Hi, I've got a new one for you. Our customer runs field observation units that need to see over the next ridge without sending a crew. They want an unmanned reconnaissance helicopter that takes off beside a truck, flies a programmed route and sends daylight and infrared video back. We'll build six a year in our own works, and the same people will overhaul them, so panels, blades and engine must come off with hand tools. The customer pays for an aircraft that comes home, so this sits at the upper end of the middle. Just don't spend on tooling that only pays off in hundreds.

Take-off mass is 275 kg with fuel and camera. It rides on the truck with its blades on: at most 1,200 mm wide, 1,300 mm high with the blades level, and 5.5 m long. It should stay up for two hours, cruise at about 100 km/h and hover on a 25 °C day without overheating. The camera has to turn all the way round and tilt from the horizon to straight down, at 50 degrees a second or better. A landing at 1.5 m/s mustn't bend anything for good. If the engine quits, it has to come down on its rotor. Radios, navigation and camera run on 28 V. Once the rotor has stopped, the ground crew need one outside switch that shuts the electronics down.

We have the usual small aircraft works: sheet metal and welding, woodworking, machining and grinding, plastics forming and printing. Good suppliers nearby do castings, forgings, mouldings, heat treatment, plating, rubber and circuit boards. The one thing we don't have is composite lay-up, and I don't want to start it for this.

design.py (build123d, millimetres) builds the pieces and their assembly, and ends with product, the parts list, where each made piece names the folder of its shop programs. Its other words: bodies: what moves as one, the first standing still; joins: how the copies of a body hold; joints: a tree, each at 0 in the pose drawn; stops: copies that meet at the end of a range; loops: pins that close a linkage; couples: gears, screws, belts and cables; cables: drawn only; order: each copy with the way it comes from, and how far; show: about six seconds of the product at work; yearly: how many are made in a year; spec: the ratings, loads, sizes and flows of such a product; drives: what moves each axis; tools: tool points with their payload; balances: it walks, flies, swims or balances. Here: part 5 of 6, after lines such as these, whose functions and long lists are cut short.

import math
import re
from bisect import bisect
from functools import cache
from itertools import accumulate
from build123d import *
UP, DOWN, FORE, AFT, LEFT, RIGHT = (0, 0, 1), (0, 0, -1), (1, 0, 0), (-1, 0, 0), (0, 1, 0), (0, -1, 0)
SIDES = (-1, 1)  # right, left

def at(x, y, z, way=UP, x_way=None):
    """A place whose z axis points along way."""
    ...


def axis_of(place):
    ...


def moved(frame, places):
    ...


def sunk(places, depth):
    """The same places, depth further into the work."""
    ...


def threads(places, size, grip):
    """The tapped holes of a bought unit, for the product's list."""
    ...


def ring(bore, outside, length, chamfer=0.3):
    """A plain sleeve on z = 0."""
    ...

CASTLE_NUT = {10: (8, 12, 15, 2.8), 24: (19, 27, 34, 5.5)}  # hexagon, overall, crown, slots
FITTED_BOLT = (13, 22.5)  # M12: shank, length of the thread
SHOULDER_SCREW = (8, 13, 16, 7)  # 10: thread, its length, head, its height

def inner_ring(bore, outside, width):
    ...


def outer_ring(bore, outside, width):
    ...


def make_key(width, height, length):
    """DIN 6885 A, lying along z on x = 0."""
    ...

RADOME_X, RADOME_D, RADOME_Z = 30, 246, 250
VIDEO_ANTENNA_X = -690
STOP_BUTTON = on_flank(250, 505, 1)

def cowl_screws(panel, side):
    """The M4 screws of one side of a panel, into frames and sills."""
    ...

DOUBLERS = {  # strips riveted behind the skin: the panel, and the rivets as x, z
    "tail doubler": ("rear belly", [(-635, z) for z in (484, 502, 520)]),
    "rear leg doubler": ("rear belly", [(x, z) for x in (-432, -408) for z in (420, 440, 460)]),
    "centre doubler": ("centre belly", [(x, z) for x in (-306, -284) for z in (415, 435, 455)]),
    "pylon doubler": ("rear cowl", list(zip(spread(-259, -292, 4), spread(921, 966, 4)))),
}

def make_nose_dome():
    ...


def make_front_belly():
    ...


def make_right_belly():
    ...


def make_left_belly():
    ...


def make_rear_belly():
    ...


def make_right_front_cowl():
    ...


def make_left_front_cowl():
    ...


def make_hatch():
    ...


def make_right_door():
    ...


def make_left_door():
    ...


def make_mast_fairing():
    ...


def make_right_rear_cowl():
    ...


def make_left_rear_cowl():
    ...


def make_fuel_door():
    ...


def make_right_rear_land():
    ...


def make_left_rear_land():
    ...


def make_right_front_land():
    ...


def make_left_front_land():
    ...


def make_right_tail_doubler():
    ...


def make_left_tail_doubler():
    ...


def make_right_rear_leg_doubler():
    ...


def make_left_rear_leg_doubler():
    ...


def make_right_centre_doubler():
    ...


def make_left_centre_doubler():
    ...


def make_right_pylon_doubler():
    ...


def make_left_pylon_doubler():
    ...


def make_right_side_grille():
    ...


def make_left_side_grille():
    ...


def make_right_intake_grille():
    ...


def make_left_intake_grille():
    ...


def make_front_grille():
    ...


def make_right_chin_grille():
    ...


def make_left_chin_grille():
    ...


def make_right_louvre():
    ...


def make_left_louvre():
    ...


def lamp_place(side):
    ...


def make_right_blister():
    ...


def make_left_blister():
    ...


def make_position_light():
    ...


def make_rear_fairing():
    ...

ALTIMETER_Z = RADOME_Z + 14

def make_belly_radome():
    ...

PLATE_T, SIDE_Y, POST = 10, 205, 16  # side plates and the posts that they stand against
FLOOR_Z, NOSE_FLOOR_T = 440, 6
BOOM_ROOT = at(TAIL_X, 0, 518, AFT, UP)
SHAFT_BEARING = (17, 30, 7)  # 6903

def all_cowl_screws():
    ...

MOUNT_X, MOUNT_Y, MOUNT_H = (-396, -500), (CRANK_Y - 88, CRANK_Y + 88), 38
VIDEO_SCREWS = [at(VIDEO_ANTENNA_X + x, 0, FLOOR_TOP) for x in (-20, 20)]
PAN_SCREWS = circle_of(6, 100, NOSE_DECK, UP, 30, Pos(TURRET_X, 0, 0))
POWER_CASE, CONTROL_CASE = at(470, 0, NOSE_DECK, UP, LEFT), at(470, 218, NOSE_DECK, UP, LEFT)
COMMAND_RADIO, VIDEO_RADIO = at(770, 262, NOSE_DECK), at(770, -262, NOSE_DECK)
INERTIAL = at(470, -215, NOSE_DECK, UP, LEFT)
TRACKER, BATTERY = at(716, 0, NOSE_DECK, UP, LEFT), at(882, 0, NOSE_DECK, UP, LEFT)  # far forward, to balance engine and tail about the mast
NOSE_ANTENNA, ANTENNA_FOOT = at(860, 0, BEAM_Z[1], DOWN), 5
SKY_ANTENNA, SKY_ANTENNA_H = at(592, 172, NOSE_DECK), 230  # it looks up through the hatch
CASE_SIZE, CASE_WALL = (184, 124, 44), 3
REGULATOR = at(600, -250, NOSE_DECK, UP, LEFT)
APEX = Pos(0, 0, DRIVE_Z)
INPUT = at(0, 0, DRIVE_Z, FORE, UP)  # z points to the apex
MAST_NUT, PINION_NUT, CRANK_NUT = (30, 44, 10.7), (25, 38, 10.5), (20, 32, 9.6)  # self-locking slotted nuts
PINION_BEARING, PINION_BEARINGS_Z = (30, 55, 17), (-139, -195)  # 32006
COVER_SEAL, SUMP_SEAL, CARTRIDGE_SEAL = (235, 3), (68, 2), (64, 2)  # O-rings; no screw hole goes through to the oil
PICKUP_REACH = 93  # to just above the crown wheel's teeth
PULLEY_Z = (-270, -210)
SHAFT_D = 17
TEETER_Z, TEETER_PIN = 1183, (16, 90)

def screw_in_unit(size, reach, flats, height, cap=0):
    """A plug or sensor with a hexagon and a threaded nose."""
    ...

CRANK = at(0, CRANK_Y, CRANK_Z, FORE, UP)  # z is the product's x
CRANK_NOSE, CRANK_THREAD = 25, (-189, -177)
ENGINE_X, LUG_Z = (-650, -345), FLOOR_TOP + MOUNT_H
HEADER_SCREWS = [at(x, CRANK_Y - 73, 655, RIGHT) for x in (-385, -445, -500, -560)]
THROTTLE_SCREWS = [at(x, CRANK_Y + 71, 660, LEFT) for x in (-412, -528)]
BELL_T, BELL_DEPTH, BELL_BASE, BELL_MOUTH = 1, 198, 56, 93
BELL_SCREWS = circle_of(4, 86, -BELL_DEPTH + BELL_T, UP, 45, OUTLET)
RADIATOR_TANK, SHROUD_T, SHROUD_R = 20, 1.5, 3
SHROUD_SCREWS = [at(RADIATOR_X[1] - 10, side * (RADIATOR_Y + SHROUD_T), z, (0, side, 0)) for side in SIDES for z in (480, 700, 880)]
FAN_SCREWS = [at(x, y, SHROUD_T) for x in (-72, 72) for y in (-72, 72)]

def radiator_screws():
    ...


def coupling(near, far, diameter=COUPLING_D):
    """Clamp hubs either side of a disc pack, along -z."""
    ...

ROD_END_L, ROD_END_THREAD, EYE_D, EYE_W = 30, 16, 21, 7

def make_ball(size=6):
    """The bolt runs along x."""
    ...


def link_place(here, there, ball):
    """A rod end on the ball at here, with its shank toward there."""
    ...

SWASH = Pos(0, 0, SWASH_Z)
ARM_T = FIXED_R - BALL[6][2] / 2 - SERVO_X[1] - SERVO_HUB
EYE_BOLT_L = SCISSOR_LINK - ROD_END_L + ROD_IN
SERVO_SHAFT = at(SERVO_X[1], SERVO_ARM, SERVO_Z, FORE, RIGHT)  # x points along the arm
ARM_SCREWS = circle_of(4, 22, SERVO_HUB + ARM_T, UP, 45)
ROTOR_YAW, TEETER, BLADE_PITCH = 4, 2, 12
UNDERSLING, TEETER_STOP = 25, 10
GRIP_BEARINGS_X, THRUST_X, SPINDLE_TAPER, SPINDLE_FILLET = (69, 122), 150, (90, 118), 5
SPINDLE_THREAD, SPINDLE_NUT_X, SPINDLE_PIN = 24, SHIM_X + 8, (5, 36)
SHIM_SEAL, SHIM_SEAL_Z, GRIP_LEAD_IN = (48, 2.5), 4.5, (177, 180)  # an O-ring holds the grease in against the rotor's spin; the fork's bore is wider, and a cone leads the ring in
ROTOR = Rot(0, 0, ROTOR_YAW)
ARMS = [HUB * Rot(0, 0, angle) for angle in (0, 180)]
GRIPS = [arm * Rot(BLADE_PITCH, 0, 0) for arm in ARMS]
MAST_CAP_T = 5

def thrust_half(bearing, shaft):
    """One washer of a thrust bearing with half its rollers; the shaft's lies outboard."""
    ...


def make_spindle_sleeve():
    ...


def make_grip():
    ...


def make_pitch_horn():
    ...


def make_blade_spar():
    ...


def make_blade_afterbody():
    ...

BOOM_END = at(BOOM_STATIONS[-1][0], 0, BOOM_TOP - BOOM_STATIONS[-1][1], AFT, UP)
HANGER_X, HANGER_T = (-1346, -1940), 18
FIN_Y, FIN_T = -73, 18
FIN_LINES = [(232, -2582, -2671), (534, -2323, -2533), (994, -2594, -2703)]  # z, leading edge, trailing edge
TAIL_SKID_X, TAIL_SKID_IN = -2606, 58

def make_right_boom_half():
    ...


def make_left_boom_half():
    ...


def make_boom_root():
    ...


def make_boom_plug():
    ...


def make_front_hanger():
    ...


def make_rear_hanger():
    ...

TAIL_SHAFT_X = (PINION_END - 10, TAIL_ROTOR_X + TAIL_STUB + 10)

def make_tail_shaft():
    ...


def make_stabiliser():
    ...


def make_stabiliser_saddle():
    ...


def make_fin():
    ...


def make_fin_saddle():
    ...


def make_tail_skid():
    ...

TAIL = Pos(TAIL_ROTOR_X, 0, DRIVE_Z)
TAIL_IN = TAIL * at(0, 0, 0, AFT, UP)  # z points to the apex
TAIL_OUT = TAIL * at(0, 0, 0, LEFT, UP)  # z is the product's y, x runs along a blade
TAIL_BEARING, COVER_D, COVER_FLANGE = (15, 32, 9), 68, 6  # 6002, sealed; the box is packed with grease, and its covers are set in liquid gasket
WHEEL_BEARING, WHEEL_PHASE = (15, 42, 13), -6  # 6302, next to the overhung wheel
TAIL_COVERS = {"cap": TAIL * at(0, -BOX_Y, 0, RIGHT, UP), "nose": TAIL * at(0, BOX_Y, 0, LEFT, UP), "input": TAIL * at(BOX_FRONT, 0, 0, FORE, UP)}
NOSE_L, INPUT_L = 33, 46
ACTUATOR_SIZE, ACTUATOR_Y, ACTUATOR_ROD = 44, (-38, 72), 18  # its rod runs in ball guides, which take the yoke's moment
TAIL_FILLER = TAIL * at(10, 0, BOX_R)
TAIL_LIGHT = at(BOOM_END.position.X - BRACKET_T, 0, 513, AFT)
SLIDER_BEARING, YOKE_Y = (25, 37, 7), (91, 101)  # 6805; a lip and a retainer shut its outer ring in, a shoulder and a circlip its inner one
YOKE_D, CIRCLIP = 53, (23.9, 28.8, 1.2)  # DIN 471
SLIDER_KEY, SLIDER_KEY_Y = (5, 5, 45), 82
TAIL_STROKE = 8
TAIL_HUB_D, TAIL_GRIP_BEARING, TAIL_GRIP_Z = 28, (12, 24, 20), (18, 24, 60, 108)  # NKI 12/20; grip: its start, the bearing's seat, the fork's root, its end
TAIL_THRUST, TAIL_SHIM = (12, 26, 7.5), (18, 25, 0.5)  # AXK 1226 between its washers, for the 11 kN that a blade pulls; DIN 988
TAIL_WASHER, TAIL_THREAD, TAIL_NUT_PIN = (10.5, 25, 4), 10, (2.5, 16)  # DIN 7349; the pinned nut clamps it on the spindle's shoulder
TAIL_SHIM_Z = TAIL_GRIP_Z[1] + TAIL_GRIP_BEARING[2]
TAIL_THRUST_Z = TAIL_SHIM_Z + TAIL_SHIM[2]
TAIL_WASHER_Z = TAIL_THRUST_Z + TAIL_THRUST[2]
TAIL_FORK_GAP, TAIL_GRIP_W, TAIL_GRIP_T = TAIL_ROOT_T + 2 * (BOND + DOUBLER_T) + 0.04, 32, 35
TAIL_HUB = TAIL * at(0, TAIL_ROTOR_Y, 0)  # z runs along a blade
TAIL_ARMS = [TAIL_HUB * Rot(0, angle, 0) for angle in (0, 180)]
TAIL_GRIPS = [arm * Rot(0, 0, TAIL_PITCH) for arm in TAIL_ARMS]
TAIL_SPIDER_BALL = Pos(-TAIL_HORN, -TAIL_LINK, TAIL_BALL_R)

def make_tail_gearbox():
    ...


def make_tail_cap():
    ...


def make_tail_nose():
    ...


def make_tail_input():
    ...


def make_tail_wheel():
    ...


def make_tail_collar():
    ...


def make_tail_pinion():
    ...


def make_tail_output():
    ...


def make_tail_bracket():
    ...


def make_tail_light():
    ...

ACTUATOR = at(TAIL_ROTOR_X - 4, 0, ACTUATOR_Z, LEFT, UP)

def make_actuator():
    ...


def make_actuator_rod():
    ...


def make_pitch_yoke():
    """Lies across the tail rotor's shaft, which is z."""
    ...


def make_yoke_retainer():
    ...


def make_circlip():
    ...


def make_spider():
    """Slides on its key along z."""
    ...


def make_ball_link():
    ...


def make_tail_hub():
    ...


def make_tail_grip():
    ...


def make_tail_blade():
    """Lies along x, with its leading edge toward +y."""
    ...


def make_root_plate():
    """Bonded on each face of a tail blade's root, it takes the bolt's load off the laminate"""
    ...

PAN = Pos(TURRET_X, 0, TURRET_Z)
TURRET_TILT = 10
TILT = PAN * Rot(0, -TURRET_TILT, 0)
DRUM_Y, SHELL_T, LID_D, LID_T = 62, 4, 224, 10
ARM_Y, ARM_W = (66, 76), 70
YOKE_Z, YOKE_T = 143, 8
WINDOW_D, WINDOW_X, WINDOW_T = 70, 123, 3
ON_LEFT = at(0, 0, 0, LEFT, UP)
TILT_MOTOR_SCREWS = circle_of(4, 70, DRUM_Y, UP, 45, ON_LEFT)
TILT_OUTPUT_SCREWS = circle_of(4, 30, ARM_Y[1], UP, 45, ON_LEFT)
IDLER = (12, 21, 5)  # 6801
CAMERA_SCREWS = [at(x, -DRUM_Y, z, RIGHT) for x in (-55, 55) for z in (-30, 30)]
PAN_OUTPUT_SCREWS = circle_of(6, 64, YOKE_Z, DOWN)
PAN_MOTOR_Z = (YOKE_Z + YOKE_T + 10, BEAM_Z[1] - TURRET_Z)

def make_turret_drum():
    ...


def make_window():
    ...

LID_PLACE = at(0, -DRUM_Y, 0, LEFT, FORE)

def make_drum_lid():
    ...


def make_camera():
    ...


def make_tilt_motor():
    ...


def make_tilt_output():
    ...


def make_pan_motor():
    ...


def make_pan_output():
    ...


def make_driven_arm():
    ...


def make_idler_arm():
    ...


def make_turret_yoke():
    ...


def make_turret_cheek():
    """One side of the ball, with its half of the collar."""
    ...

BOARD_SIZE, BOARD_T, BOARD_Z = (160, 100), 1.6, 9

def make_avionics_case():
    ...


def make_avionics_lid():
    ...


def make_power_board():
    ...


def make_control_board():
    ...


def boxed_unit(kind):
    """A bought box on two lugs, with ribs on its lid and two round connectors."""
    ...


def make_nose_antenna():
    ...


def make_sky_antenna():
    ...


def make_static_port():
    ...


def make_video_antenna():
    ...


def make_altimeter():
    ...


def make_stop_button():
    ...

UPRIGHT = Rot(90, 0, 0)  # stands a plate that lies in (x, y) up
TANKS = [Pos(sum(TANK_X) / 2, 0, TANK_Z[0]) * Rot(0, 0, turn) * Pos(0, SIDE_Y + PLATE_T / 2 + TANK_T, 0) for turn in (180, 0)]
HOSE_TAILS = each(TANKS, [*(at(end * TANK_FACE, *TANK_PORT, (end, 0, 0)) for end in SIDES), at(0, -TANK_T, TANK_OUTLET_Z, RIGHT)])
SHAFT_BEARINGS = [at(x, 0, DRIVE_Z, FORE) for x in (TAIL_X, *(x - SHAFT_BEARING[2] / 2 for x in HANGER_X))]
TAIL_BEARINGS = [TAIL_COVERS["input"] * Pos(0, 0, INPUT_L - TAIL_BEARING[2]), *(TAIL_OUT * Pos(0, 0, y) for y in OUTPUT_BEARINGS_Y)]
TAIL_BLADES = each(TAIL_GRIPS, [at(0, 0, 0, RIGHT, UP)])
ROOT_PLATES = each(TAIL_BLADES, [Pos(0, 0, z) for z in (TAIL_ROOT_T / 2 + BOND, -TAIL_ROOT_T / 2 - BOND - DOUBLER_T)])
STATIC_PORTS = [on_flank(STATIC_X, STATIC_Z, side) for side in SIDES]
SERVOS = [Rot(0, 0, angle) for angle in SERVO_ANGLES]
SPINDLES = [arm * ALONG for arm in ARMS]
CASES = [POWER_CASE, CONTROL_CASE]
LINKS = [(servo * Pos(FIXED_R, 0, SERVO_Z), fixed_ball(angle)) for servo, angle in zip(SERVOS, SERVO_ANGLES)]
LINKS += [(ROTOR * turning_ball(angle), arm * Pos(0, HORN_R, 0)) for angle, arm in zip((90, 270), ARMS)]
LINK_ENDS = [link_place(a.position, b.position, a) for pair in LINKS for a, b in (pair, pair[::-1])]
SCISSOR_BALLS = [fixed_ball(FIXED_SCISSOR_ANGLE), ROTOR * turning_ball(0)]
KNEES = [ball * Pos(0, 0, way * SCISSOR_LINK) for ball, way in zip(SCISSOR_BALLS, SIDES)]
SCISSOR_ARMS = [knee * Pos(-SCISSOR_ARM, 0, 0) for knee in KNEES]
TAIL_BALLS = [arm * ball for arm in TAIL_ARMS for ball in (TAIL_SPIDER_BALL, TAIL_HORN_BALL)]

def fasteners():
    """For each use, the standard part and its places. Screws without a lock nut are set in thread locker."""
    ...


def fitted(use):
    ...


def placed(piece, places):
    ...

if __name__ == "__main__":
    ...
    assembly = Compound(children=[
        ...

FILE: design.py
        *placed(make_spindle_sleeve(), SPINDLES),  # Spindle sleeve
        *placed(make_grip(), GRIPS),  # Grip
        *placed(make_pitch_horn(), ARMS),  # Pitch horn
        *placed(make_blade_spar(), GRIPS),  # Blade spar
        *placed(make_blade_afterbody(), GRIPS),  # Blade afterbody
        BOOM_ROOT * make_boom_root(),  # Boom root-1
        make_right_boom_half(),  # Right boom half-1
        make_left_boom_half(),  # Left boom half-1
        BOOM_END * make_boom_plug(),  # Boom plug-1
        Pos(HANGER_X[0], 0, 0) * make_front_hanger(),  # Front hanger-1
        Pos(HANGER_X[1], 0, 0) * make_rear_hanger(),  # Rear hanger-1
        *placed(inner_ring(*SHAFT_BEARING), SHAFT_BEARINGS),  # Shaft bearing inner
        *placed(outer_ring(*SHAFT_BEARING), SHAFT_BEARINGS),  # Shaft bearing outer
        INPUT * Pos(0, 0, TAIL_SHAFT_X[1]) * make_tail_shaft(),  # Tail shaft-1
        INPUT * Pos(0, 0, TAIL_SHAFT_X[1] + 22) * coupling(SHAFT_D, TAIL_BEARING[0]),  # Rear coupling-1
        make_stabiliser_saddle(),  # Stabiliser saddle-1
        make_stabiliser(),  # Stabiliser-1
        make_fin_saddle(),  # Fin saddle-1
        make_fin(),  # Fin-1
        Pos(TAIL_SKID_X, FIN_Y, FIN_LINES[0][0] + TAIL_SKID_IN) * make_tail_skid(),  # Tail skid-1
        make_tail_bracket(),  # Tail bracket-1
        TAIL_LIGHT * make_tail_light(),  # Tail light-1
        TAIL * make_tail_gearbox(),  # Tail gearbox-1
        TAIL_FILLER * screw_in_unit(10, 8, 16, 8, 22),  # Tail oil filler-1
        TAIL_COVERS["cap"] * make_tail_cap(),  # Tail cap-1
        TAIL_COVERS["nose"] * make_tail_nose(),  # Tail nose-1
        TAIL_COVERS["input"] * make_tail_input(),  # Tail input-1
        *placed(inner_ring(*TAIL_BEARING), TAIL_BEARINGS),  # Tail bearing inner
        *placed(outer_ring(*TAIL_BEARING), TAIL_BEARINGS),  # Tail bearing outer
        TAIL_COVERS["input"] * Pos(0, 0, -4) * inner_ring(*WHEEL_BEARING),  # Wheel bearing inner-1
        TAIL_COVERS["input"] * Pos(0, 0, -4) * outer_ring(*WHEEL_BEARING),  # Wheel bearing outer-1
        TAIL_IN * Rot(0, 0, WHEEL_PHASE) * make_tail_wheel(),  # Tail wheel-1
        TAIL_COVERS["input"] * Pos(0, 0, INPUT_L) * make_tail_collar(),  # Tail collar-1
        TAIL_OUT * make_tail_pinion(),  # Tail pinion-1
        TAIL_OUT * make_tail_output(),  # Tail output-1
        TAIL_OUT * Pos(TAIL_BEARING[0] / 2 - 3, 0, SLIDER_KEY_Y) * make_key(*SLIDER_KEY),  # Slider key-1
        make_actuator(),  # Tail servo-1
        ACTUATOR * make_actuator_rod(),  # Tail servo rod-1
        TAIL_OUT * make_pitch_yoke(),  # Pitch yoke-1
        TAIL_OUT * Pos(0, 0, YOKE_Y[0]) * inner_ring(*SLIDER_BEARING),  # Slider bearing inner-1
        TAIL_OUT * Pos(0, 0, YOKE_Y[0]) * outer_ring(*SLIDER_BEARING),  # Slider bearing outer-1
        TAIL_OUT * make_yoke_retainer(),  # Yoke retainer-1
        TAIL_OUT * Pos(0, 0, YOKE_Y[0] - CIRCLIP[2]) * make_circlip(),  # Circlip-1
        TAIL_OUT * make_spider(),  # Spider-1
        *placed(make_ball(4), TAIL_BALLS),  # Tail ball
        *placed(make_ball_link(), [link_place(a.position, b.position, a) for a, b in (TAIL_BALLS[:2], TAIL_BALLS[2:])]),  # Tail link
        TAIL_HUB * make_tail_hub(),  # Tail hub-1
        *placed(make_tail_grip(), TAIL_GRIPS),  # Tail grip
        *placed(inner_ring(*TAIL_GRIP_BEARING), sunk(TAIL_ARMS, -TAIL_GRIP_Z[1])),  # Tail grip bearing inner
        *placed(outer_ring(*TAIL_GRIP_BEARING), sunk(TAIL_ARMS, -TAIL_GRIP_Z[1])),  # Tail grip bearing outer
        *placed(ring(*TAIL_SHIM, 0.1), sunk(TAIL_ARMS, -TAIL_SHIM_Z)),  # Tail shim
        *placed(thrust_half(TAIL_THRUST, False), sunk(TAIL_ARMS, -TAIL_THRUST_Z)),  # Tail housing washer
        *placed(thrust_half(TAIL_THRUST, True), sunk(TAIL_ARMS, -TAIL_THRUST_Z)),  # Tail shaft washer
        *placed(ring(*TAIL_WASHER), sunk(TAIL_ARMS, -TAIL_WASHER_Z)),  # Tail nut washer
        *placed(make_tail_blade(), TAIL_BLADES),  # Tail blade
        *placed(make_root_plate(), ROOT_PLATES),  # Root plate
        PAN * make_pan_motor(),  # Pan motor-1
        PAN * make_pan_output(),  # Pan output-1
        PAN * make_turret_yoke(),  # Turret yoke-1
        PAN * Pos(0, ARM_Y[1], 0) * UPRIGHT * make_driven_arm(),  # Driven arm-1
        PAN * Pos(0, -ARM_Y[0], 0) * UPRIGHT * make_idler_arm(),  # Idler arm-1
        *placed(make_turret_cheek(), [PAN, PAN * Rot(0, 0, 180)]),  # Turret cheek
        TILT * ON_LEFT * make_tilt_motor(),  # Tilt motor-1
        PAN * ON_LEFT * make_tilt_output(),  # Tilt output-1
        TILT * make_turret_drum(),  # Turret drum-1
        TILT * at(WINDOW_X, 0, 0, FORE) * make_window(),  # Window-1
        TILT * LID_PLACE * make_drum_lid(),  # Drum lid-1
        TILT * LID_PLACE * inner_ring(*IDLER),  # Idler bearing inner-1
        TILT * LID_PLACE * outer_ring(*IDLER),  # Idler bearing outer-1
        TILT * make_camera(),  # Camera-1
        *placed(make_avionics_case(), CASES),  # Avionics case
        *placed(make_avionics_lid(), sunk(CASES, -CASE_SIZE[2])),  # Avionics lid
        POWER_CASE * Pos(0, 0, BOARD_Z) * make_power_board(),  # Power board-1
        CONTROL_CASE * Pos(0, 0, BOARD_Z) * make_control_board(),  # Control board-1
        COMMAND_RADIO * boxed_unit("radio"),  # Command radio-1
        VIDEO_RADIO * boxed_unit("radio"),  # Video transmitter-1
        INERTIAL * boxed_unit("inertial"),  # Inertial unit-1
        REGULATOR * boxed_unit("regulator"),  # Regulator-1
        TRACKER * boxed_unit("tracker"),  # Turret electronics-1
        BATTERY * boxed_unit("battery"),  # Battery-1
        NOSE_ANTENNA * make_nose_antenna(),  # Command antenna-1
        SKY_ANTENNA * make_sky_antenna(),  # Satellite antenna-1
        *placed(make_static_port(), STATIC_PORTS),  # Static port
        Pos(VIDEO_ANTENNA_X, 0, FLOOR_Z) * make_video_antenna(),  # Video antenna-1
        Pos(RADOME_X, 0, ALTIMETER_Z) * make_altimeter(),  # Altimeter-1
        STOP_BUTTON * make_stop_button(),  # Stop button-1
        make_front_belly(),  # Front belly-1
        make_right_belly(),  # Right belly-1
        make_left_belly(),  # Left belly-1
        make_rear_belly(),  # Rear belly-1
        make_right_centre_doubler(),  # Right centre doubler-1
        make_left_centre_doubler(),  # Left centre doubler-1
        make_right_rear_leg_doubler(),  # Right rear leg doubler-1
        make_left_rear_leg_doubler(),  # Left rear leg doubler-1
        make_right_tail_doubler(),  # Right tail doubler-1
        make_left_tail_doubler(),  # Left tail doubler-1
        make_right_pylon_doubler(),  # Right pylon doubler-1
        make_left_pylon_doubler(),  # Left pylon doubler-1
        make_right_chin_grille(),  # Right chin grille-1
        make_left_chin_grille(),  # Left chin grille-1
        make_belly_radome(),  # Belly radome-1
        make_rear_fairing(),  # Rear fairing-1
        make_right_rear_cowl(),  # Right rear cowl-1
        make_left_rear_cowl(),  # Left rear cowl-1
        make_fuel_door(),  # Fuel door-1
        make_right_rear_land(),  # Right rear land-1
        make_left_rear_land(),  # Left rear land-1
        make_right_side_grille(),  # Right side grille-1
        make_left_side_grille(),  # Left side grille-1
        make_right_louvre(),  # Right louvre-1
        make_left_louvre(),  # Left louvre-1
        make_mast_fairing(),  # Mast fairing-1
        make_right_front_land(),  # Right front land-1
        make_left_front_land(),  # Left front land-1
        make_right_intake_grille(),  # Right intake grille-1
        make_left_intake_grille(),  # Left intake grille-1
        make_front_grille(),  # Front grille-1
        make_right_door(),  # Right door-1
        make_left_door(),  # Left door-1
        make_right_blister(),  # Right blister-1
        make_left_blister(),  # Left blister-1
        lamp_place(-1) * make_position_light(),  # Green light-1
        lamp_place(1) * make_position_light(),  # Red light-1
        make_right_front_cowl(),  # Right front cowl-1
        make_left_front_cowl(),  # Left front cowl-1
        make_hatch(),  # Hatch-1
        make_nose_dome(),  # Nose dome-1
        *fitted("Deck screw"),  # Deck screw
        *fitted("Frame screw"),  # Frame screw
        *fitted("Engine floor screw"),  # Engine floor screw
        *fitted("Engine rib screw"),  # Engine rib screw
        *fitted("Nose rib screw"),  # Nose rib screw
        *fitted("Tail frame screw"),  # Tail frame screw
        *fitted("Sill screw"),  # Sill screw
        *fitted("Longeron screw"),  # Longeron screw
        *fitted("Knee foot screw"),  # Knee foot screw
        *fitted("Knee head screw"),  # Knee head screw
        *fitted("Tail deck screw"),  # Tail deck screw
        *fitted("Tray screw"),  # Tray screw
        *fitted("Fuel module screw"),  # Fuel module screw
        *fitted("Nose frame screw"),  # Nose frame screw
        *fitted("Rear sill screw"),  # Rear sill screw
        *fitted("Nose floor screw"),  # Nose floor screw
        *fitted("Trim bolt"),  # Trim bolt
        *fitted("Trim nut"),  # Trim nut
        *fitted("Saddle screw"),  # Saddle screw
        *fitted("Saddle cap screw"),  # Saddle cap screw
        *fitted("Socket screw"),  # Socket screw
        *fitted("Leg bolt"),  # Leg bolt
        *fitted("Leg nut"),  # Leg nut
        *fitted("Tank screw"),  # Tank screw
        *fitted("Filler nut"),  # Filler nut
        *fitted("Radiator screw"),  # Radiator screw
        *fitted("Shroud screw"),  # Shroud screw
        *fitted("Fan screw"),  # Fan screw
        *fitted("Mount screw"),  # Mount screw
        *fitted("Engine screw"),  # Engine screw
        *fitted("Header screw"),  # Header screw
        *fitted("Throttle screw"),  # Throttle screw
        *fitted("Bell screw"),  # Bell screw
        *fitted("Pinch screw"),  # Pinch screw
        *fitted("Engine bay screw"),  # Engine bay screw
        *fitted("Video antenna screw"),  # Video antenna screw
        *fitted("Gearbox screw"),  # Gearbox screw
        *fitted("Cover screw"),  # Cover screw
        *fitted("Sump screw"),  # Sump screw
        *fitted("Cartridge screw"),  # Cartridge screw
        *fitted("Guide screw"),  # Guide screw
        *fitted("Servo screw"),  # Servo screw
        *fitted("Servo arm screw"),  # Servo arm screw
        *fitted("Upper retainer screw"),  # Upper retainer screw
        *fitted("Lower retainer screw"),  # Lower retainer screw
        *fitted("Servo ball screw"),  # Servo ball screw
        *fitted("Fixed ring screw"),  # Fixed ring screw
        *fitted("Turning ring screw"),  # Turning ring screw
        *fitted("Horn ball screw"),  # Horn ball screw
        *fitted("Servo rod"),  # Servo rod
        *fitted("Link nut"),  # Link nut
        *fitted("Dog screw"),  # Dog screw
        *fitted("Collar screw"),  # Collar screw
        *fitted("Driver pin"),  # Driver pin
        *fitted("Stop pin"),  # Stop pin
        *fitted("Scissor pin"),  # Scissor pin
        *fitted("Teeter pin"),  # Teeter pin
        *fitted("Teeter pin screw"),  # Teeter pin screw
        *fitted("Stop screw"),  # Stop screw
        *fitted("Spindle nut"),  # Spindle nut
        *fitted("Spindle pin"),  # Spindle pin
        *fitted("Grip screw"),  # Grip screw
        *fitted("Horn screw"),  # Horn screw
        *fitted("Blade dowel"),  # Blade dowel
        *fitted("Balance screw"),  # Balance screw
        *fitted("Blade washer"),  # Blade washer
        *fitted("Blade bolt"),  # Blade bolt
        *fitted("Blade nut"),  # Blade nut
        *fitted("Boom root screw"),  # Boom root screw
        *fitted("Short root screw"),  # Short root screw
        *fitted("Boom screw"),  # Boom screw
        *fitted("Hanger rivet"),  # Hanger rivet
        *fitted("Stabiliser screw"),  # Stabiliser screw
        *fitted("Fin washer"),  # Fin washer
        *fitted("Long fin screw"),  # Long fin screw
        *fitted("Fin screw"),  # Fin screw
        *fitted("Bracket screw"),  # Bracket screw
        *fitted("Tail gearbox screw"),  # Tail gearbox screw
        *fitted("Tail cover screw"),  # Tail cover screw
        *fitted("Actuator screw"),  # Actuator screw
        *fitted("Yoke screw"),  # Yoke screw
        *fitted("Yoke retainer screw"),  # Yoke retainer screw
        *fitted("Tail pin"),  # Tail pin
        *fitted("Tail spindle nut"),  # Tail spindle nut
        *fitted("Tail nut pin"),  # Tail nut pin
        *fitted("Tail ball screw"),  # Tail ball screw
        *fitted("Tail blade bolt"),  # Tail blade bolt
        *fitted("Tail blade nut"),  # Tail blade nut
        *fitted("Pan motor screw"),  # Pan motor screw
        *fitted("Pan output screw"),  # Pan output screw
        *fitted("Turret arm screw"),  # Turret arm screw
        *fitted("Tilt output screw"),  # Tilt output screw
        *fitted("Idler pin"),  # Idler pin
        *fitted("Cheek screw"),  # Cheek screw
        *fitted("Rim screw"),  # Rim screw
        *fitted("Tilt motor screw"),  # Tilt motor screw
        *fitted("Camera screw"),  # Camera screw
        *fitted("Drum screw"),  # Drum screw
        *fitted("Avionics screw"),  # Avionics screw
        *fitted("Board screw"),  # Board screw
        *fitted("Lid screw"),  # Lid screw
        *fitted("Altimeter screw"),  # Altimeter screw
        *fitted("Button nut"),  # Button nut
        *fitted("Port nut"),  # Port nut
        *fitted("Land rivet"),  # Land rivet
        *fitted("Grille rivet"),  # Grille rivet
        *fitted("Pylon rivet"),  # Pylon rivet
        *fitted("Centre belly rivet"),  # Centre belly rivet
        *fitted("Rear belly rivet"),  # Rear belly rivet
        *fitted("Land screw"),  # Land screw
        *fitted("Cowl screw"),  # Cowl screw
    ])


# ================================================================ the product
GREEN, BROWN, GREY, SCREEN = "#59624d paint", "#7d5b41 paint", "#b3bcc4 paint", "#2b2e2b paint"
AL, AL_HARD, AL_SHEET, STAINLESS = "aluminium 6061-T6", "aluminium 7075-T6", "aluminium 5052-H32", "stainless steel 304"
ALLOY, CASE_STEEL, LAMINATE = "alloy steel 42CrMo4", "case-hardening steel 16MnCr5", "phenolic laminate"


def made(material, finish, *names):
    return {name: {"folder": name.lower().replace(" ", "_"), "material": material, "finish": finish} for name in names}


def pair(*names):
    return [f"{side} {name}" for name in names for side in ("Right", "Left")]


def bought(name, finish, grams, material="steel", **more):
    return {"bought": name, "finish": finish, "material": material, "grams": grams, **more}


def bearing(name, kind, grams=None):
    """A bearing as its two rings."""
    return {f"{name} {ring}": bought(kind, "steel", round(grams * share)) if grams else {"bought": kind} for ring, share in (("inner", 0.35), ("outer", 0.65))}


def male(size, pitch, start, end):
    return {"male": True, "d": size, "pitch": pitch, "from": list(start), "to": list(end)}


def female(size, pitch, start, end):
    return {**male(size, pitch, start, end), "male": False}


def copies(name, *numbers):
    """These copies of a piece; all of a fastener's if no number is given."""
    return [f"{name}-{k}" for k in numbers or range(1, len(fasteners()[name][1]) + 1)]


def one(*names):
    return [f"{name}-1" for name in names]


def nth(k, *names):
    return [f"{name}-{k}" for name in names]


def share(name, k, parts):
    """The k-th of equal shares of a fastener's copies."""
    names = copies(name)
    return names[(k - 1) * len(names) // parts:k * len(names) // parts]


def rings(name, k=1):
    return nth(k, f"{name} inner", f"{name} outer")


def xyz(place):
    return [round(v, 4) for v in (place.position if isinstance(place, Location) else place)]


def put(names, way, travel):
    return {"put": [names] if isinstance(names, str) else names, "from": xyz(axis_of(way) if isinstance(way, Location) else way), "travel": travel}


def back(place):
    return -axis_of(place)


def drive_in(*names):
    """Steps for fasteners, each along its own axis: whole uses, or single copies."""
    steps = {}
    for copy in (c for name in names for c in (copies(name) if name in fasteners() else [name])):
        use, _, k = copy.rpartition("-")
        kind, places = fasteners()[use]
        way = axis_of(places[int(k) - 1])
        length = float(kind.partition("x")[2] or 0) if not kind.startswith(("ISO4035", "ISO7040", "DIN935")) else 20
        length += SHOULDER_SCREW[1] * kind.startswith("ISO7379")
        steps.setdefault((use, *xyz(way)), put([], way, length + 12))["put"].append(copy)
    return list(steps.values())


def group(name, steps, way, travel):
    return [{"group": name, "steps": steps}, put("@" + name, way, travel)]

def screws_of(*panels, sides=SIDES):
    """The cowl screws of these panels."""
    mine = [place.position for panel in panels for side in sides for place in cowl_screws(panel, side)]
    return drive_in(*(f"Cowl screw-{k + 1}" for k, place in enumerate(all_cowl_screws()) if any((place.position - p).length < 0.01 for p in mine)))


def hinge(name, on, moves, place, limits=None, **more):
    return {"name": name, "type": "hinge", "on": on, "moves": moves, "at": xyz(place), "axis": xyz(axis_of(place)), **({"range": limits} if limits else {}), **more}


def ball_joint(name, on, moves, place, limits):
    return {**hinge(name, on, moves, place, limits), "type": "ball"}


def slide(name, on, moves, place, travel):
    return {**hinge(name, on, moves, place, [-travel, travel]), "type": "slide"}


def ball_loop(a, b, place):
    return {"between": [a, b], "at": xyz(place), "axis": xyz(Plane(place).x_dir), "type": "ball"}


ENGINE = "two-cylinder two-stroke petrol motor, liquid-cooled, 0.68 l, 60 kW at 6500 rpm, with starter and 2 kW generator"
CLUTCH = "centrifugal clutch, locks at 2400 rpm, 120 N m, with a toothed pulley 34-8M-62 on its drum"
FREEWHEEL = "sprag freewheel with sealed bearings and two keyways, 30 x 72 x 60, 300 N m"
SERVO = "brushless geared rotary servo 28 V 4 A, 55 N m at 87 degrees a second, absolute encoder, RS-485"
TAIL_SERVO = "linear servo actuator with ball-guided rod, 28 V 2.5 A, 800 N, 16 mm stroke, RS-485"
PAN_MOTOR = "torque motor 28 V 2 A, 3 N m, with driver, encoder and slip ring"
TILT_MOTOR = "torque motor 28 V 1.5 A, 2 N m, with driver, encoder and slip ring"
ROD_END = "rod end M6 female with wide ball"
ACROSS = at(0, 0, 0, LEFT)

pieces = {
    **made("ASA", GREY, "Nose dome", "Front belly", *pair("belly"), "Rear belly"),
    **made("ASA", GREEN, "Hatch", "Mast fairing", *pair("door")),
    **made("ASA", BROWN, "Fuel door", *pair("front cowl")),
    **made("PPSU", BROWN.replace("paint", "plastic"), *pair("rear cowl")),  # they cover the muffler; the sheet is coloured through
    **made("PA12", SCREEN, "Front grille", *pair("side grille", "intake grille", "chin grille", "rear land", "front land", *DOUBLERS)),
    **made("PA12", BROWN, *pair("louvre", "blister")),
    **made("PA12", GREY, "Rear fairing", "Belly radome", "Turret drum", "Turret cheek"),
    **made(AL, "aluminium", "Nose frame", "Front frame", "Rear frame", "Tail frame", *pair("front sill", "centre sill", "rear sill", "side plate"), "Deck", "Engine floor", "Nose floor", "Engine rib", "Nose rib", "Knee", "Tail deck", "Fuel tray",
           "Gearbox case", "Gearbox cover", "Sump", "Cartridge", "Boom root", "Boom plug", "Drum lid", "Driven arm", "Idler arm", "Turret yoke", "Avionics case", "Avionics lid"),
    **made(AL, GREY, "Skid", "Skid cap", "Socket", "Saddle", "Saddle cap", "Tail gearbox", "Tail cap", "Tail nose", "Tail input", "Mast cap"),
    **made(AL, GREEN, "Front hanger", "Rear hanger", "Stabiliser saddle", "Fin saddle", "Tail bracket"),
    **made(AL, "#6679b8 paint", "Teeter stop"),
    **made(AL_SHEET, "aluminium", "Tank shell", "Tank back", "Tank end", "Shroud", "Shroud side"),
    **made(AL_SHEET, GREEN, *pair("boom half")),
    **made(AL_HARD, "aluminium", "Bridge", "Root plate", "Guide", "Fixed ring", "Turning ring", "Fixed collar", "Turning collar", "Scissor arm", "Servo arm", "Pitch yoke", "Tail grip"),
    **made(AL_HARD, GREY, "Grip", "Grip cap", "Pitch horn"),
    **made(AL_HARD, GREEN, "Blade spar"),
    **made(STAINLESS, "stainless steel", "Firewall", "Exhaust bell", "Exhaust rim", "Pitch rod", "Upper retainer", "Lower retainer", "Yoke retainer"),
    **made(ALLOY, GREY, "Mast", "Hub", "Tail skid", "Cross tube"),
    **made(AL, GREEN, "Tail shaft"),
    **made(ALLOY, "blackened steel", "Tail output", "Tail hub", "Spindle shim", "Spindle collar"),
    **made(CASE_STEEL, "steel", "Crown wheel", "Pinion", "Tail wheel", "Tail pinion"),
    **made("steel C45", "blackened steel", "Eccentric", "Pinion spacer", "Seal sleeve", "Spindle sleeve", "Tail collar"),
    **made("phosphor bronze", "bronze", "Teeter bush", "Spider"),
    **made(LAMINATE, GREEN, "Tail blade"),
    **made("cedar", GREEN, "Blade afterbody"),
    **made("plywood", GREEN, "Stabiliser"),
    **made("plywood", BROWN, "Fin"),
    **made("FR4", "green", "Power board", "Control board"),
    **made("mild steel S235", "zinc steel", "Trim weight"),
    **made("rubber CR", "black rubber", "Saddle liner"),
    "Engine": bought(ENGINE, "aluminium", 35900, "aluminium", threads=threads(sunk(HEADER_SCREWS, 8), 8, 12) + threads(sunk(THROTTLE_SCREWS, 6), 6, 10)),
    "Crankshaft": bought(ENGINE, "steel", 1100, threads=[male(CRANK_NUT[0], 1, *((0, 0, z) for z in CRANK_THREAD))]),
    "Engine mount": bought("rubber bobbin mount 50 x 38, 70 Shore A, M8 female both ends", "black rubber", 140, threads=threads([at(0, 0, 0, DOWN), at(0, 0, MOUNT_H)], 8, 10)),
    "Throttle body": bought("throttle body with injector, air filter and 28 V servo", "black plastic", 1600, "aluminium"),
    "Muffler": bought("heat-shielded two-stroke muffler with header and tail pipe", "stainless steel", 5500, STAINLESS, threads=threads(sunk(BELL_SCREWS, BELL_T), 5, 9)),
    "Radiator": bought("radiator 345 x 430 x 60 with header tanks and pressure cap", "black paint", 5500, "aluminium", threads=threads(sunk(radiator_screws(), PLATE_T), 6, 15) + threads(sunk(SHROUD_SCREWS, SHROUD_T), 5, 8.5)),
    "Fan": bought("brushless vane-axial fan 160 mm, 28 V 400 W", "black paint", 1300, "aluminium", threads=threads(sunk(FAN_SCREWS, SHROUD_T), 5, 10.5)),
    "Fuel pump": bought("fuel collector with pump 28 V 1.5 A, filter, pressure regulator, shut-off valve, level sender and drain", "aluminium", 1100, "aluminium"),
    "Filler neck": bought("dry-break refuelling coupling with cap, 15 l/min, M24 bulkhead", "aluminium", 220, "aluminium", threads=[male(24, 1.5, (0, 0, 0), (0, 0, 15))]),
    "Hose tail": bought("weld-in hose tail 16 mm", "aluminium", 9, AL),
    "Grommet": bought("rubber grommet for a 32 mm hole", "black rubber", 4, "rubber NBR"),
    "Engine controller": bought("engine control unit 28 V 4 A with ignition driver and starter relay", "black paint", 1300, "aluminium"),
    "Clutch shoes": bought(CLUTCH, "steel", 2300),
    "Clutch drum": bought(CLUTCH, "blackened steel", 3000),
    "Upper pulley": bought("toothed pulley 67-8M-62 with one flange, bore 72 with keyway", "aluminium", 1900, "aluminium"),
    "Clutch key": bought("parallel key DIN 6885 A 8x7x28", "steel", 12),
    "Pinion key": bought("parallel key DIN 6885 A 8x7x50", "steel", 21),
    "Freewheel key": bought("parallel key DIN 6885 A 8x7x50", "steel", 21),
    "Wheel key": bought("parallel key DIN 6885 A 10x8x40", "steel", 24),
    "Slider key": bought("parallel key DIN 6885 A 5x5x45", "steel", 9),
    "Belt": bought("carbon-cord toothed belt 8M, 720 x 62", "black rubber", 210, "TPU"),
    "Freewheel hub": bought(FREEWHEEL, "steel", 430),
    "Freewheel ring": bought(FREEWHEEL, "steel", 970),
    "Front coupling": bought("disc coupling with clamp hubs 17 / 17, 35 N m", "aluminium", 170, "aluminium"),
    "Rear coupling": bought("disc coupling with clamp hubs 17 / 15, 35 N m", GREEN, 170, "aluminium"),
    **{name: {"bought": f"ORING {inside}x{cord}"} for name, (inside, cord) in (("Cover seal", COVER_SEAL), ("Sump seal", SUMP_SEAL), ("Cartridge seal", CARTRIDGE_SEAL), ("Shim seal", SHIM_SEAL))},
    "Teeter liner": bought("PTFE-lined wrapped bush ISO 3547, 16 x 18 x 25", "steel", 10),
    "Grip seal": bought("radial shaft seal 50 x 62 x 7", "black rubber", 13, "rubber NBR"),
    "Mast seal": bought("radial shaft seal 40 x 68 x 7", "black rubber", 25, "rubber FKM"),
    "Pinion seal": bought("radial shaft seal 38 x 55 x 7", "black rubber", 15, "rubber FKM"),
    **{name: bought(f"self-locking slotted nut GUK M{bore} x {pitch}", "steel", grams, threads=[female(bore, pitch, (0, 0, 0), (0, 0, thick))])
       for name, (bore, _, thick), pitch, grams in (("Mast nut", MAST_NUT, 1.5, 55), ("Pinion nut", PINION_NUT, 1.5, 42), ("Crank nut", CRANK_NUT, 1, 30))},
    "Drain plug": bought("magnetic drain valve M10 with sealing ring and hose tail", "steel", 25, threads=[male(10, 1.5, (0, 0, 0), (0, 0, -10))]),
    "Oil filler": bought("vented filler plug M12 with sealing ring", "brass", 30, "brass", threads=[male(12, 1.75, (0, 0, 0), (0, 0, -12))]),
    "Tail oil filler": bought("vented grease plug M10", "steel", 25, threads=[male(10, 1.5, (0, 0, 0), (0, 0, -8))]),
    "Sight glass": bought("oil sight glass M12 with sealing ring", "brass", 22, "brass", threads=[male(12, 1.75, (0, 0, 0), (0, 0, -12))]),
    "Rotor pickup": bought("magnetic speed pickup M12 with sealing ring", "steel", 80, threads=[male(12, 1.75, (0, 0, 0), (0, 0, -PICKUP_REACH))]),
    "Oil thermometer": bought("oil temperature sensor Pt1000, M12, with sealing ring", "brass", 45, "brass", threads=[male(12, 1.75, (0, 0, 0), (0, 0, -20))]),
    **bearing("Lift bearing", "double-row angular contact bearing 3207, 35 x 72 x 27", 440),
    **bearing("Mast bearing", "sealed ball bearing 6008-2RS, 40 x 68 x 15", 190),
    **bearing("Pinion bearing", "taper roller bearing 32006, 30 x 55 x 17", 170),
    **bearing("Swash bearing", "sealed ball bearing 61818, 90 x 115 x 13", 280),
    **bearing("Tail grip bearing", "needle roller bearing NKI 12/20, 12 x 24 x 20", 42),
    **bearing("Spindle bearing", "needle roller bearing NKI 40/20, 40 x 55 x 20", 140),
    **bearing("Outboard bearing", "needle roller bearing NKI 30/20, 30 x 45 x 20", 115),
    **bearing("Wheel bearing", "sealed ball bearing 6302-2RS, 15 x 42 x 13", 82),
    **bearing("Nose bearing", "BEARING 6205"), **bearing("Shaft bearing", "BEARING 6903"), **bearing("Tail bearing", "BEARING 6002"),
    **bearing("Slider bearing", "BEARING 6805"), **bearing("Idler bearing", "BEARING 6801"),
    **{f"Thrust {half} washer": bought("roller thrust bearing 81206, 30 x 52 x 16", "steel", 62) for half in ("housing", "shaft")},
    **{f"Tail {half} washer": bought("needle thrust bearing AXK 1226 with washers LS 1226, 12 x 26 x 7.5", "steel", 10) for half in ("housing", "shaft")},
    "Tail shim": bought("shim ring DIN 988, 18 x 25 x 0.5", "steel", 1),
    "Wheel shim": bought("graded shim ring DIN 988, 35 x 45 x 1", "steel", 5),
    "Pinion shim": bought("graded shim ring, 30 x 37 x 1", "steel", 3),
    "Tail nut washer": bought("heavy washer DIN 7349, 10.5 x 25 x 4", "steel", 13),
    "Circlip": bought("circlip DIN 471, 25 x 1.2", "blackened steel", 2, "spring steel", flexible=True),
    "Swash ball": bought("spherical plain bearing GEH45, PTFE-lined, 45 x 75 x 43", "chrome", 460),
    "Swash socket": bought("spherical plain bearing GEH45, PTFE-lined, 45 x 75 x 43", "steel", 250),
    "Servo": bought(SERVO, "black paint", 1480, "aluminium"),
    "Servo output": bought(SERVO, "steel", 70, threads=threads(sunk(ARM_SCREWS, ARM_T), 4, 3.5)),
    "Ball": bought(ROD_END, "chrome", 10),
    "Rod end": bought(ROD_END, "steel", 18, threads=[female(6, 1, (0, 0, ROD_END_L), (0, 0, ROD_END_L - ROD_END_THREAD))]),
    "Eye bolt": bought("eye bolt DIN 444 M6 x 48, class 8.8", "zinc steel", 14, threads=[male(6, 1, (0, 0, 12), (0, 0, EYE_BOLT_L))]),
    "Lifting eye": bought("lifting eye bolt M12", GREY, 90, threads=[male(12, 1.75, (0, 0, 0), (0, 0, -MAST_CAP_T - 13))]),
    "Tail servo": bought(TAIL_SERVO, "black paint", 620, "aluminium"),
    "Tail servo rod": bought(TAIL_SERVO, "steel", 130, threads=threads([at(0, 0, YOKE_Y[0])], 8, 15)),
    "Tail ball": bought("double ball link M4, 57 mm", "chrome", 3),
    "Tail link": bought("double ball link M4, 57 mm", "steel", 10),
    "Pan motor": bought(PAN_MOTOR, "black paint", 2300, "aluminium", threads=threads(moved(PAN.inverse(), sunk(PAN_SCREWS, NOSE_FLOOR_T)), 6, 10)),
    "Pan output": bought(PAN_MOTOR, "steel", 800, threads=threads(sunk(PAN_OUTPUT_SCREWS, YOKE_T), 5, 8)),
    "Tilt motor": bought(TILT_MOTOR, "black paint", 650, "aluminium", threads=threads(moved(ON_LEFT.inverse(), sunk(TILT_MOTOR_SCREWS, 6)), 4, 6)),
    "Tilt output": bought(TILT_MOTOR, "steel", 220, threads=threads(moved(ON_LEFT.inverse(), sunk(TILT_OUTPUT_SCREWS, PLATE_T)), 4, 6)),
    "Camera": bought("daylight and infrared camera block with gyros, 28 V 1.5 A", "black paint", 1900, "aluminium", threads=threads(sunk(CAMERA_SCREWS, LID_T), 4, 6)),
    "Window": bought("zinc sulphide window 70 x 3", "#101418 plastic", 47, "glass"),
    "Command radio": bought("command radio 28 V 2 A", "dark grey paint", 3000, "aluminium"),
    "Video transmitter": bought("video transmitter 28 V 4 A", "dark grey paint", 2600, "aluminium"),
    "Inertial unit": bought("inertial and satellite navigation unit with barometer, 28 V 0.5 A", "#c8621e paint", 1200, "aluminium"),
    "Regulator": bought("rectifier regulator 28 V 70 A with fused outputs, 40 A and twice 20 A", "aluminium", 1100, "aluminium"),
    "Battery": bought("sealed lead-acid aircraft battery 24 V 24 Ah with two fused outlets, 50 A and 100 A", "black plastic", 17600, "PP"),
    "Turret electronics": bought("turret electronics unit with video tracker and recorder, 28 V 2 A", "dark grey paint", 10000, "aluminium"),
    "Command antenna": bought("command antenna", "white plastic", 450, "PP"),
    "Satellite antenna": bought("satellite navigation antenna on a mast", "white plastic", 260, "PP"),
    "Static port": bought("static pressure port M8", GREEN, 4, "aluminium", threads=[male(8, 1.25, (0, 0, 0), (0, 0, -12))]),
    "Video antenna": bought("video antenna", "white plastic", 380, "PP", threads=threads([at(p.position.X - VIDEO_ANTENNA_X, 0, 0) for p in VIDEO_SCREWS], 5, 10)),
    "Altimeter": bought("radar altimeter 28 V 0.3 A", "dark grey paint", 600, "aluminium"),
    "Stop button": bought("sealed two-pole latching stop button and master switch 28 V 2 A, M12", "red plastic", 8, "PA6", threads=[male(12, 1.75, (0, 0, 0), (0, 0, -22))]),
    "Green light": bought("green position light 28 V 3 W", "#174a52 plastic", 35, "PC"),
    "Red light": bought("red position light 28 V 3 W", "#8c1c1c plastic", 35, "PC"),
    "Tail light": bought("white tail light 28 V 3 W on a stalk, M8", GREY, 130, "PC", threads=[male(8, 1.25, (0, 0, 0), (0, 0, -10))]),
    **{use: {"bought": kind} for use, (kind, _) in fasteners().items()},
    "Teeter pin": bought("hardened dowel pin ISO 8734, 16 x 90", "steel", 141),
    "Tail pin": bought("hardened dowel pin ISO 8734, 5 x 26", "steel", 4),
    "Spindle nut": bought("castle nut DIN 935, M24 x 1.5, class 10", "steel", 125, threads=[female(SPINDLE_THREAD, 1.5, (0, 0, 0), (0, 0, CASTLE_NUT[SPINDLE_THREAD][1]))]),
    "Tail spindle nut": bought("castle nut DIN 935, M10, class 10", "steel", 14, threads=[female(TAIL_THREAD, 1.5, (0, 0, 0), (0, 0, CASTLE_NUT[TAIL_THREAD][1]))]),
    "Dog screw": bought("set screw with dog point ISO 4028, M8 x 12", "blackened steel", 3, threads=[male(8, 1.25, (0, 0, 0), (0, 0, -8))]),
    "Blade bolt": bought("fitted hexagon bolt DIN 609, M12 x 90, class 10.9", "zinc steel", 105, threads=[male(12, 1.75, (0, 0, FITTED_BOLT[1] - 90), (0, 0, -90))]),
    "Tail blade bolt": bought("shoulder screw ISO 7379, 10 x 35, M8", "blackened steel", 36, threads=[male(8, 1.25, (0, 0, -TAIL_GRIP_T), (0, 0, -TAIL_GRIP_T - SHOULDER_SCREW[1]))]),
}
for use, colour in (("Land rivet", BROWN), ("Grille rivet", BROWN), ("Pylon rivet", BROWN), ("Centre belly rivet", GREY), ("Rear belly rivet", GREY), ("Rim screw", GREY),
                    ("Cowl screw", "#6f6a58 paint"), ("Land screw", GREEN), ("Boom screw", GREEN), ("Hanger rivet", GREEN), ("Fin washer", BROWN), ("Fin screw", BROWN), ("Long fin screw", BROWN)):
    pieces[use]["finish"] = colour

bodies = {
    "frame": one("Front frame"),
    "crank": one("Crankshaft", "Clutch key", "Clutch shoes", "Nose bearing inner", "Crank nut"),
    "clutch drum": one("Clutch drum"),
    "upper pulley": one("Upper pulley", "Freewheel ring", "Freewheel key"),
    "input shaft": [*one("Pinion", "Pinion spacer", "Seal sleeve", "Pinion key", "Freewheel hub", "Pinion nut", "Front coupling", "Tail shaft", "Rear coupling", "Tail wheel", "Tail collar", "Wheel bearing inner", "Tail bearing inner"),
                    *copies("Pinion bearing inner", 1, 2), *copies("Pinion shim", 1, 2), *copies("Shaft bearing inner", 1, 2, 3)],
    "mast": [*one("Mast", "Crown wheel", "Wheel shim", "Lift bearing inner", "Mast bearing inner", "Mast nut", "Turning collar", "Collar screw", "Driver pin", "Stop pin", "Teeter pin", "Teeter pin screw", "Mast cap", "Lifting eye"),
             *copies("Wheel key", 1, 2), *copies("Teeter stop", 1, 2), *copies("Stop screw")],
    "hub": ["Hub-1", *(c for k in (1, 2) for c in nth(k, "Teeter bush", "Teeter liner", "Spindle collar", "Spindle bearing inner", "Spindle sleeve", "Outboard bearing inner", "Thrust shaft washer", "Spindle shim", "Shim seal", "Spindle nut", "Spindle pin"))],
    **{f"blade {k}": [*nth(k, "Grip", "Grip cap", "Grip seal", "Spindle bearing outer", "Outboard bearing outer", "Thrust housing washer", "Pitch horn", "Blade spar", "Blade afterbody", "Balance screw", "Horn ball screw"),
                      f"Ball-{6 + 2 * k}", *(c for use in ("Grip screw", "Horn screw", "Blade dowel", "Blade washer", "Blade bolt", "Blade nut") for c in share(use, k, 2))] for k in (1, 2)},
    "swash slider": one("Swash ball"),
    "fixed ring": [*one("Fixed ring", "Swash socket", "Swash bearing inner", "Upper retainer"), *copies("Ball", 2, 4, 6, 11), *copies("Fixed ring screw"), *copies("Upper retainer screw")],
    "turning ring": [*one("Turning ring", "Swash bearing outer", "Lower retainer"), *copies("Ball", 7, 9, 12), *copies("Turning ring screw"), *copies("Lower retainer screw")],
    **{f"servo arm {k}": [*nth(k, "Servo arm", "Servo output", "Servo ball screw"), f"Ball-{2 * k - 1}", *share("Servo arm screw", k, 3)] for k in (1, 2, 3)},
    **{f"servo link {k}": [f"Servo rod-{k}", *copies("Rod end", 2 * k - 1, 2 * k), *copies("Link nut", 2 * k - 1, 2 * k)] for k in (1, 2, 3)},
    **{f"pitch link {k}": [f"Pitch rod-{k}", *copies("Rod end", 5 + 2 * k, 6 + 2 * k), *copies("Link nut", 5 + 2 * k, 6 + 2 * k)] for k in (1, 2)},
    **{f"scissor arm {k}": [f"Scissor arm-{k}", *share("Scissor pin", k, 2)] for k in (1, 2)},
    **{f"scissor link {k}": [f"Eye bolt-{k}", *nth(10 + k, "Rod end", "Link nut")] for k in (1, 2)},
    "tail rotor": [*one("Tail output", "Tail pinion", "Slider key", "Tail hub"), *copies("Tail pin"), *copies("Tail bearing inner", 2, 3),
                   *(c for k in (1, 2) for c in nth(k, "Tail grip bearing inner", "Tail shaft washer", "Tail nut washer", "Tail spindle nut", "Tail nut pin"))],
    "pitch yoke": [*one("Pitch yoke", "Tail servo rod", "Yoke screw", "Slider bearing outer", "Yoke retainer"), *copies("Yoke retainer screw")],
    "spider": [*one("Spider", "Slider bearing inner", "Circlip"), *copies("Tail ball", 1, 3), *copies("Tail ball screw", 1, 3)],
    **{f"tail blade {k}": [*nth(k, "Tail grip", "Tail blade", "Tail grip bearing outer", "Tail shim", "Tail housing washer", "Tail blade bolt", "Tail blade nut"), *nth(2 * k, "Tail ball", "Tail ball screw"),
                           *copies("Root plate", 2 * k - 1, 2 * k)] for k in (1, 2)},
    **{f"tail link {k}": [f"Tail link-{k}"] for k in (1, 2)},
    "turret yoke": [*one("Turret yoke", "Pan output", "Driven arm", "Idler arm", "Tilt output", "Idler pin", "Idler bearing inner"), *copies("Turret cheek", 1, 2),
                    *(c for use in ("Pan output screw", "Turret arm screw", "Tilt output screw", "Cheek screw", "Rim screw") for c in copies(use))],
    "turret drum": [*one("Turret drum", "Window", "Drum lid", "Camera", "Tilt motor", "Idler bearing outer"), *(c for use in ("Tilt motor screw", "Camera screw", "Drum screw") for c in copies(use))],
}


def joined(how, *pairs):
    """Joins from names two by two; a name without a number is its first copy."""
    full = [name if name[-1].isdigit() else f"{name}-1" for name in pairs]
    return [[a, b, how] for a, b in zip(full[::2], full[1::2])]


joins = [
    *joined("glue", *(name for side in ("Right", "Left") for pair_ in (("chin grille", "Front belly"), ("front land", "Mast fairing"), ("intake grille", "Mast fairing"), ("louvre", f"{side} rear cowl"),
                                                                     ("blister", f"{side} door")) for name in (f"{side} {pair_[0]}", pair_[1]))),
    *joined("glue", "Front grille", "Mast fairing", "Green light", "Right blister", "Red light", "Left blister", "Rear fairing", "Rear belly", "Window", "Turret drum",
            "Right belly", "Left belly", "Belly radome", "Right belly", "Belly radome", "Left belly", "Tail skid", "Fin", "Stabiliser saddle", "Right boom half", "Stabiliser saddle", "Left boom half"),
    *([f"Skid cap-{k}", f"Skid-{(k + 1) // 2}", "glue"] for k in (1, 2, 3, 4)),
    *(j for k in (1, 2, 3, 4) for j in joined("glue", f"Saddle liner-{2 * k - 1}", f"Saddle-{k}", f"Saddle liner-{2 * k}", f"Saddle cap-{k}")),
    *([f"Blade afterbody-{k}", f"Blade spar-{k}", "glue"] for k in (1, 2)),
    *([dowel, f"Blade {piece}-{k}", "glue"] for k in (1, 2) for dowel in share("Blade dowel", k, 2) for piece in ("spar", "afterbody")),
    *([f"Root plate-{k}", f"Tail blade-{(k + 1) // 2}", "glue"] for k in (1, 2, 3, 4)),
    # retaining compound; under the seal sleeve it keeps the oil in
    *([f"Shaft bearing inner-{k}", "Tail shaft-1", "glue"] for k in (1, 2, 3)),
    *joined("glue", "Seal sleeve", "Pinion"),
    # TIG seams
    *joined("weld", "Right boom half", "Left boom half", "Exhaust rim", "Exhaust bell", "Shroud side-1", "Shroud", "Shroud side-2", "Shroud"),
    *([f"Tank shell-{k}", f"Tank back-{k}", "weld"] for k in (1, 2)),
    *([f"Tank end-{k}", f"{wall}-{(k + 1) // 2}", "weld"] for k in (1, 2, 3, 4) for wall in ("Tank shell", "Tank back")),
    *([f"Hose tail-{3 * k - 2 + e}", wall, "weld"] for k in (1, 2) for e, wall in enumerate((*copies("Tank end", 2 * k - 1, 2 * k), f"Tank back-{k}"))),
    *joined("clamp", "Front coupling", "Pinion", "Front coupling", "Tail shaft", "Rear coupling", "Tail shaft", "Rear coupling", "Tail wheel", "Bridge", "Cartridge", "Bridge", "Eccentric"),
    *joined("press", "Freewheel ring", "Upper pulley", "Mast seal", "Gearbox cover", "Pinion seal", "Cartridge", "Mast bearing inner", "Mast", "Lift bearing inner", "Mast", "Teeter pin", "Mast",
            "Stop pin", "Mast", "Driver pin", "Mast", "Driver pin", "Turning collar", "Swash socket", "Fixed ring", "Swash bearing inner", "Fixed ring", "Swash bearing outer", "Turning ring",
            "Shaft bearing outer-1", "Tail frame", "Shaft bearing outer-2", "Front hanger", "Shaft bearing outer-3", "Rear hanger",
            "Wheel bearing inner", "Tail wheel", "Wheel bearing outer", "Tail input", "Tail bearing inner-1", "Tail wheel", "Tail bearing outer-1", "Tail input",
            "Tail bearing outer-2", "Tail cap", "Tail bearing outer-3", "Tail nose", "Tail pin-1", "Tail output", "Tail pin-1", "Tail pinion", "Tail pin-2", "Tail output", "Tail pin-2", "Tail hub",
            "Slider bearing inner", "Spider", "Slider bearing outer", "Pitch yoke", "Nose bearing outer", "Eccentric", "Idler pin", "Idler arm", "Idler bearing outer", "Drum lid", "Idler bearing inner", "Idler pin"),
    *(j for k in (1, 2) for j in joined("press", f"Pinion bearing inner-{k}", "Pinion", f"Pinion bearing outer-{k}", "Cartridge", f"Teeter bush-{k}", "Hub", f"Teeter liner-{k}", f"Teeter bush-{k}", f"Tail bearing inner-{k + 1}", "Tail output",
                                        f"Spindle bearing inner-{k}", "Hub", f"Outboard bearing inner-{k}", "Hub", f"Spindle bearing outer-{k}", f"Grip-{k}", f"Outboard bearing outer-{k}", f"Grip-{k}",
                                        f"Grip seal-{k}", f"Grip cap-{k}", f"Spindle pin-{k}", "Hub", f"Tail nut pin-{k}", "Tail hub", f"Tail grip bearing inner-{k}", "Tail hub",
                                        f"Tail grip bearing outer-{k}", f"Tail grip-{k}", f"Scissor pin-{2 * k - 1}", f"Scissor arm-{k}", f"Scissor pin-{2 * k}", f"Scissor arm-{k}")),
]

SERVO_SWING, COLLECTIVE, CYCLIC = 40, 28, 12
joints = [
    hinge("main rotor", "frame", "mast", APEX),
    hinge("input shaft", "frame", "input shaft", INPUT * Pos(0, 0, PINION_BEARINGS_Z[0])),
    hinge("crankshaft", "frame", "crank", CRANK * Pos(0, 0, ENGINE_X[1])),
    hinge("clutch", "crank", "clutch drum", CRANK * Pos(0, 0, sum(PULLEY_Z) / 2), holds_by=one("Clutch shoes", "Clutch drum")),
    hinge("freewheel", "input shaft", "upper pulley", INPUT * Pos(0, 0, sum(PULLEY_Z) / 2), holds_by=one("Freewheel hub", "Freewheel ring")),
    hinge("teeter", "mast", "hub", ROTOR * at(0, 0, TEETER_Z, LEFT), [-TEETER_STOP - TEETER, TEETER_STOP - TEETER], holds_by="load"),
    *(hinge(f"blade pitch {k}", "hub", f"blade {k}", SPINDLES[k - 1] * Pos(0, 0, GRIP_BEARINGS_X[0]), [-14, 15]) for k in (1, 2)),
    *(hinge(f"swash servo {k}", "frame", f"servo arm {k}", SERVOS[k - 1] * SERVO_SHAFT, [-SERVO_SWING, SERVO_SWING]) for k in (1, 2, 3)),
    *(ball_joint(f"servo link {k}", f"servo arm {k}", f"servo link {k}", LINK_ENDS[2 * k - 2], {"tilt": [-50, 50], "lean": [-50, 50], "turn": [-15, 15]}) for k in (1, 2, 3)),
    slide("collective", "frame", "swash slider", SWASH, COLLECTIVE),
    ball_joint("cyclic", "swash slider", "fixed ring", SWASH, {"tilt": [-CYCLIC, CYCLIC], "lean": [-CYCLIC, CYCLIC], "turn": [-5, 5]}),
    hinge("turning ring", "fixed ring", "turning ring", SWASH),
    *(hinge(f"scissor arm {k}", on, f"scissor arm {k}", SCISSOR_ARMS[k - 1] * ACROSS, [-35, 35]) for k, on in ((1, "frame"), (2, "mast"))),
    *(hinge(f"scissor knee {k}", f"scissor arm {k}", f"scissor link {k}", KNEES[k - 1] * ACROSS, [-45, 45]) for k in (1, 2)),
    *(ball_joint(f"pitch link {k}", "turning ring", f"pitch link {k}", LINK_ENDS[4 + 2 * k], [-15, 15]) for k in (1, 2)),
    hinge("tail rotor", "frame", "tail rotor", TAIL_OUT),
    slide("tail servo", "frame", "pitch yoke", ACTUATOR * Pos(0, 0, ACTUATOR_Y[1] - 10), TAIL_STROKE),
    slide("spider", "tail rotor", "spider", TAIL_OUT * Pos(0, 0, YOKE_Y[1]), TAIL_STROKE),
    *(hinge(f"tail pitch {k}", "tail rotor", f"tail blade {k}", TAIL_ARMS[k - 1] * Pos(0, 0, TAIL_GRIP_Z[1]), [-16, 16]) for k in (1, 2)),
    *(ball_joint(f"tail link {k}", "spider", f"tail link {k}", TAIL_ARMS[k - 1] * TAIL_SPIDER_BALL * ACROSS, [-10, 10]) for k in (1, 2)),
    hinge("turret pan", "frame", "turret yoke", PAN * Pos(0, 0, PAN_MOTOR_Z[0])),
    hinge("turret tilt", "turret yoke", "turret drum", PAN * ON_LEFT, [TURRET_TILT - 10, TURRET_TILT + 100]),
]

loops = [
    *(ball_loop(f"servo link {k}", "fixed ring", LINKS[k - 1][1]) for k in (1, 2, 3)),
    *(ball_loop(f"pitch link {k}", f"blade {k}", LINKS[2 + k][1]) for k in (1, 2)),
    *(ball_loop(f"scissor link {k}", ring_, SCISSOR_BALLS[k - 1]) for k, ring_ in ((1, "fixed ring"), (2, "turning ring"))),
    {"between": ["spider", "pitch yoke"], "at": xyz(TAIL_OUT * Pos(0, 0, YOKE_Y[0] + SLIDER_BEARING[2] / 2)), "axis": list(LEFT)},
    *(ball_loop(f"tail link {k}", f"tail blade {k}", TAIL_BALLS[2 * k - 1]) for k in (1, 2)),
]


def out(place):
    return Plane(place).x_dir


def tank_steps(k):
    ends = [put(f"Tank end-{2 * k - 2 + e}", out(TANKS[k - 1]) * way, 30) for e, way in ((1, -1), (2, 1))]
    tails = [put(f"Hose tail-{n}", HOSE_TAILS[n - 1], 20) for n in range(3 * k - 2, 3 * k + 1)]
    return [*group(f"tank {k}", [put(f"Tank back-{k}", UP, 10), put(f"Tank shell-{k}", Plane(TANKS[k - 1]).y_dir, 30), *ends, *tails], Plane(TANKS[k - 1]).y_dir, 300), *drive_in(*share("Tank screw", k, 2))]
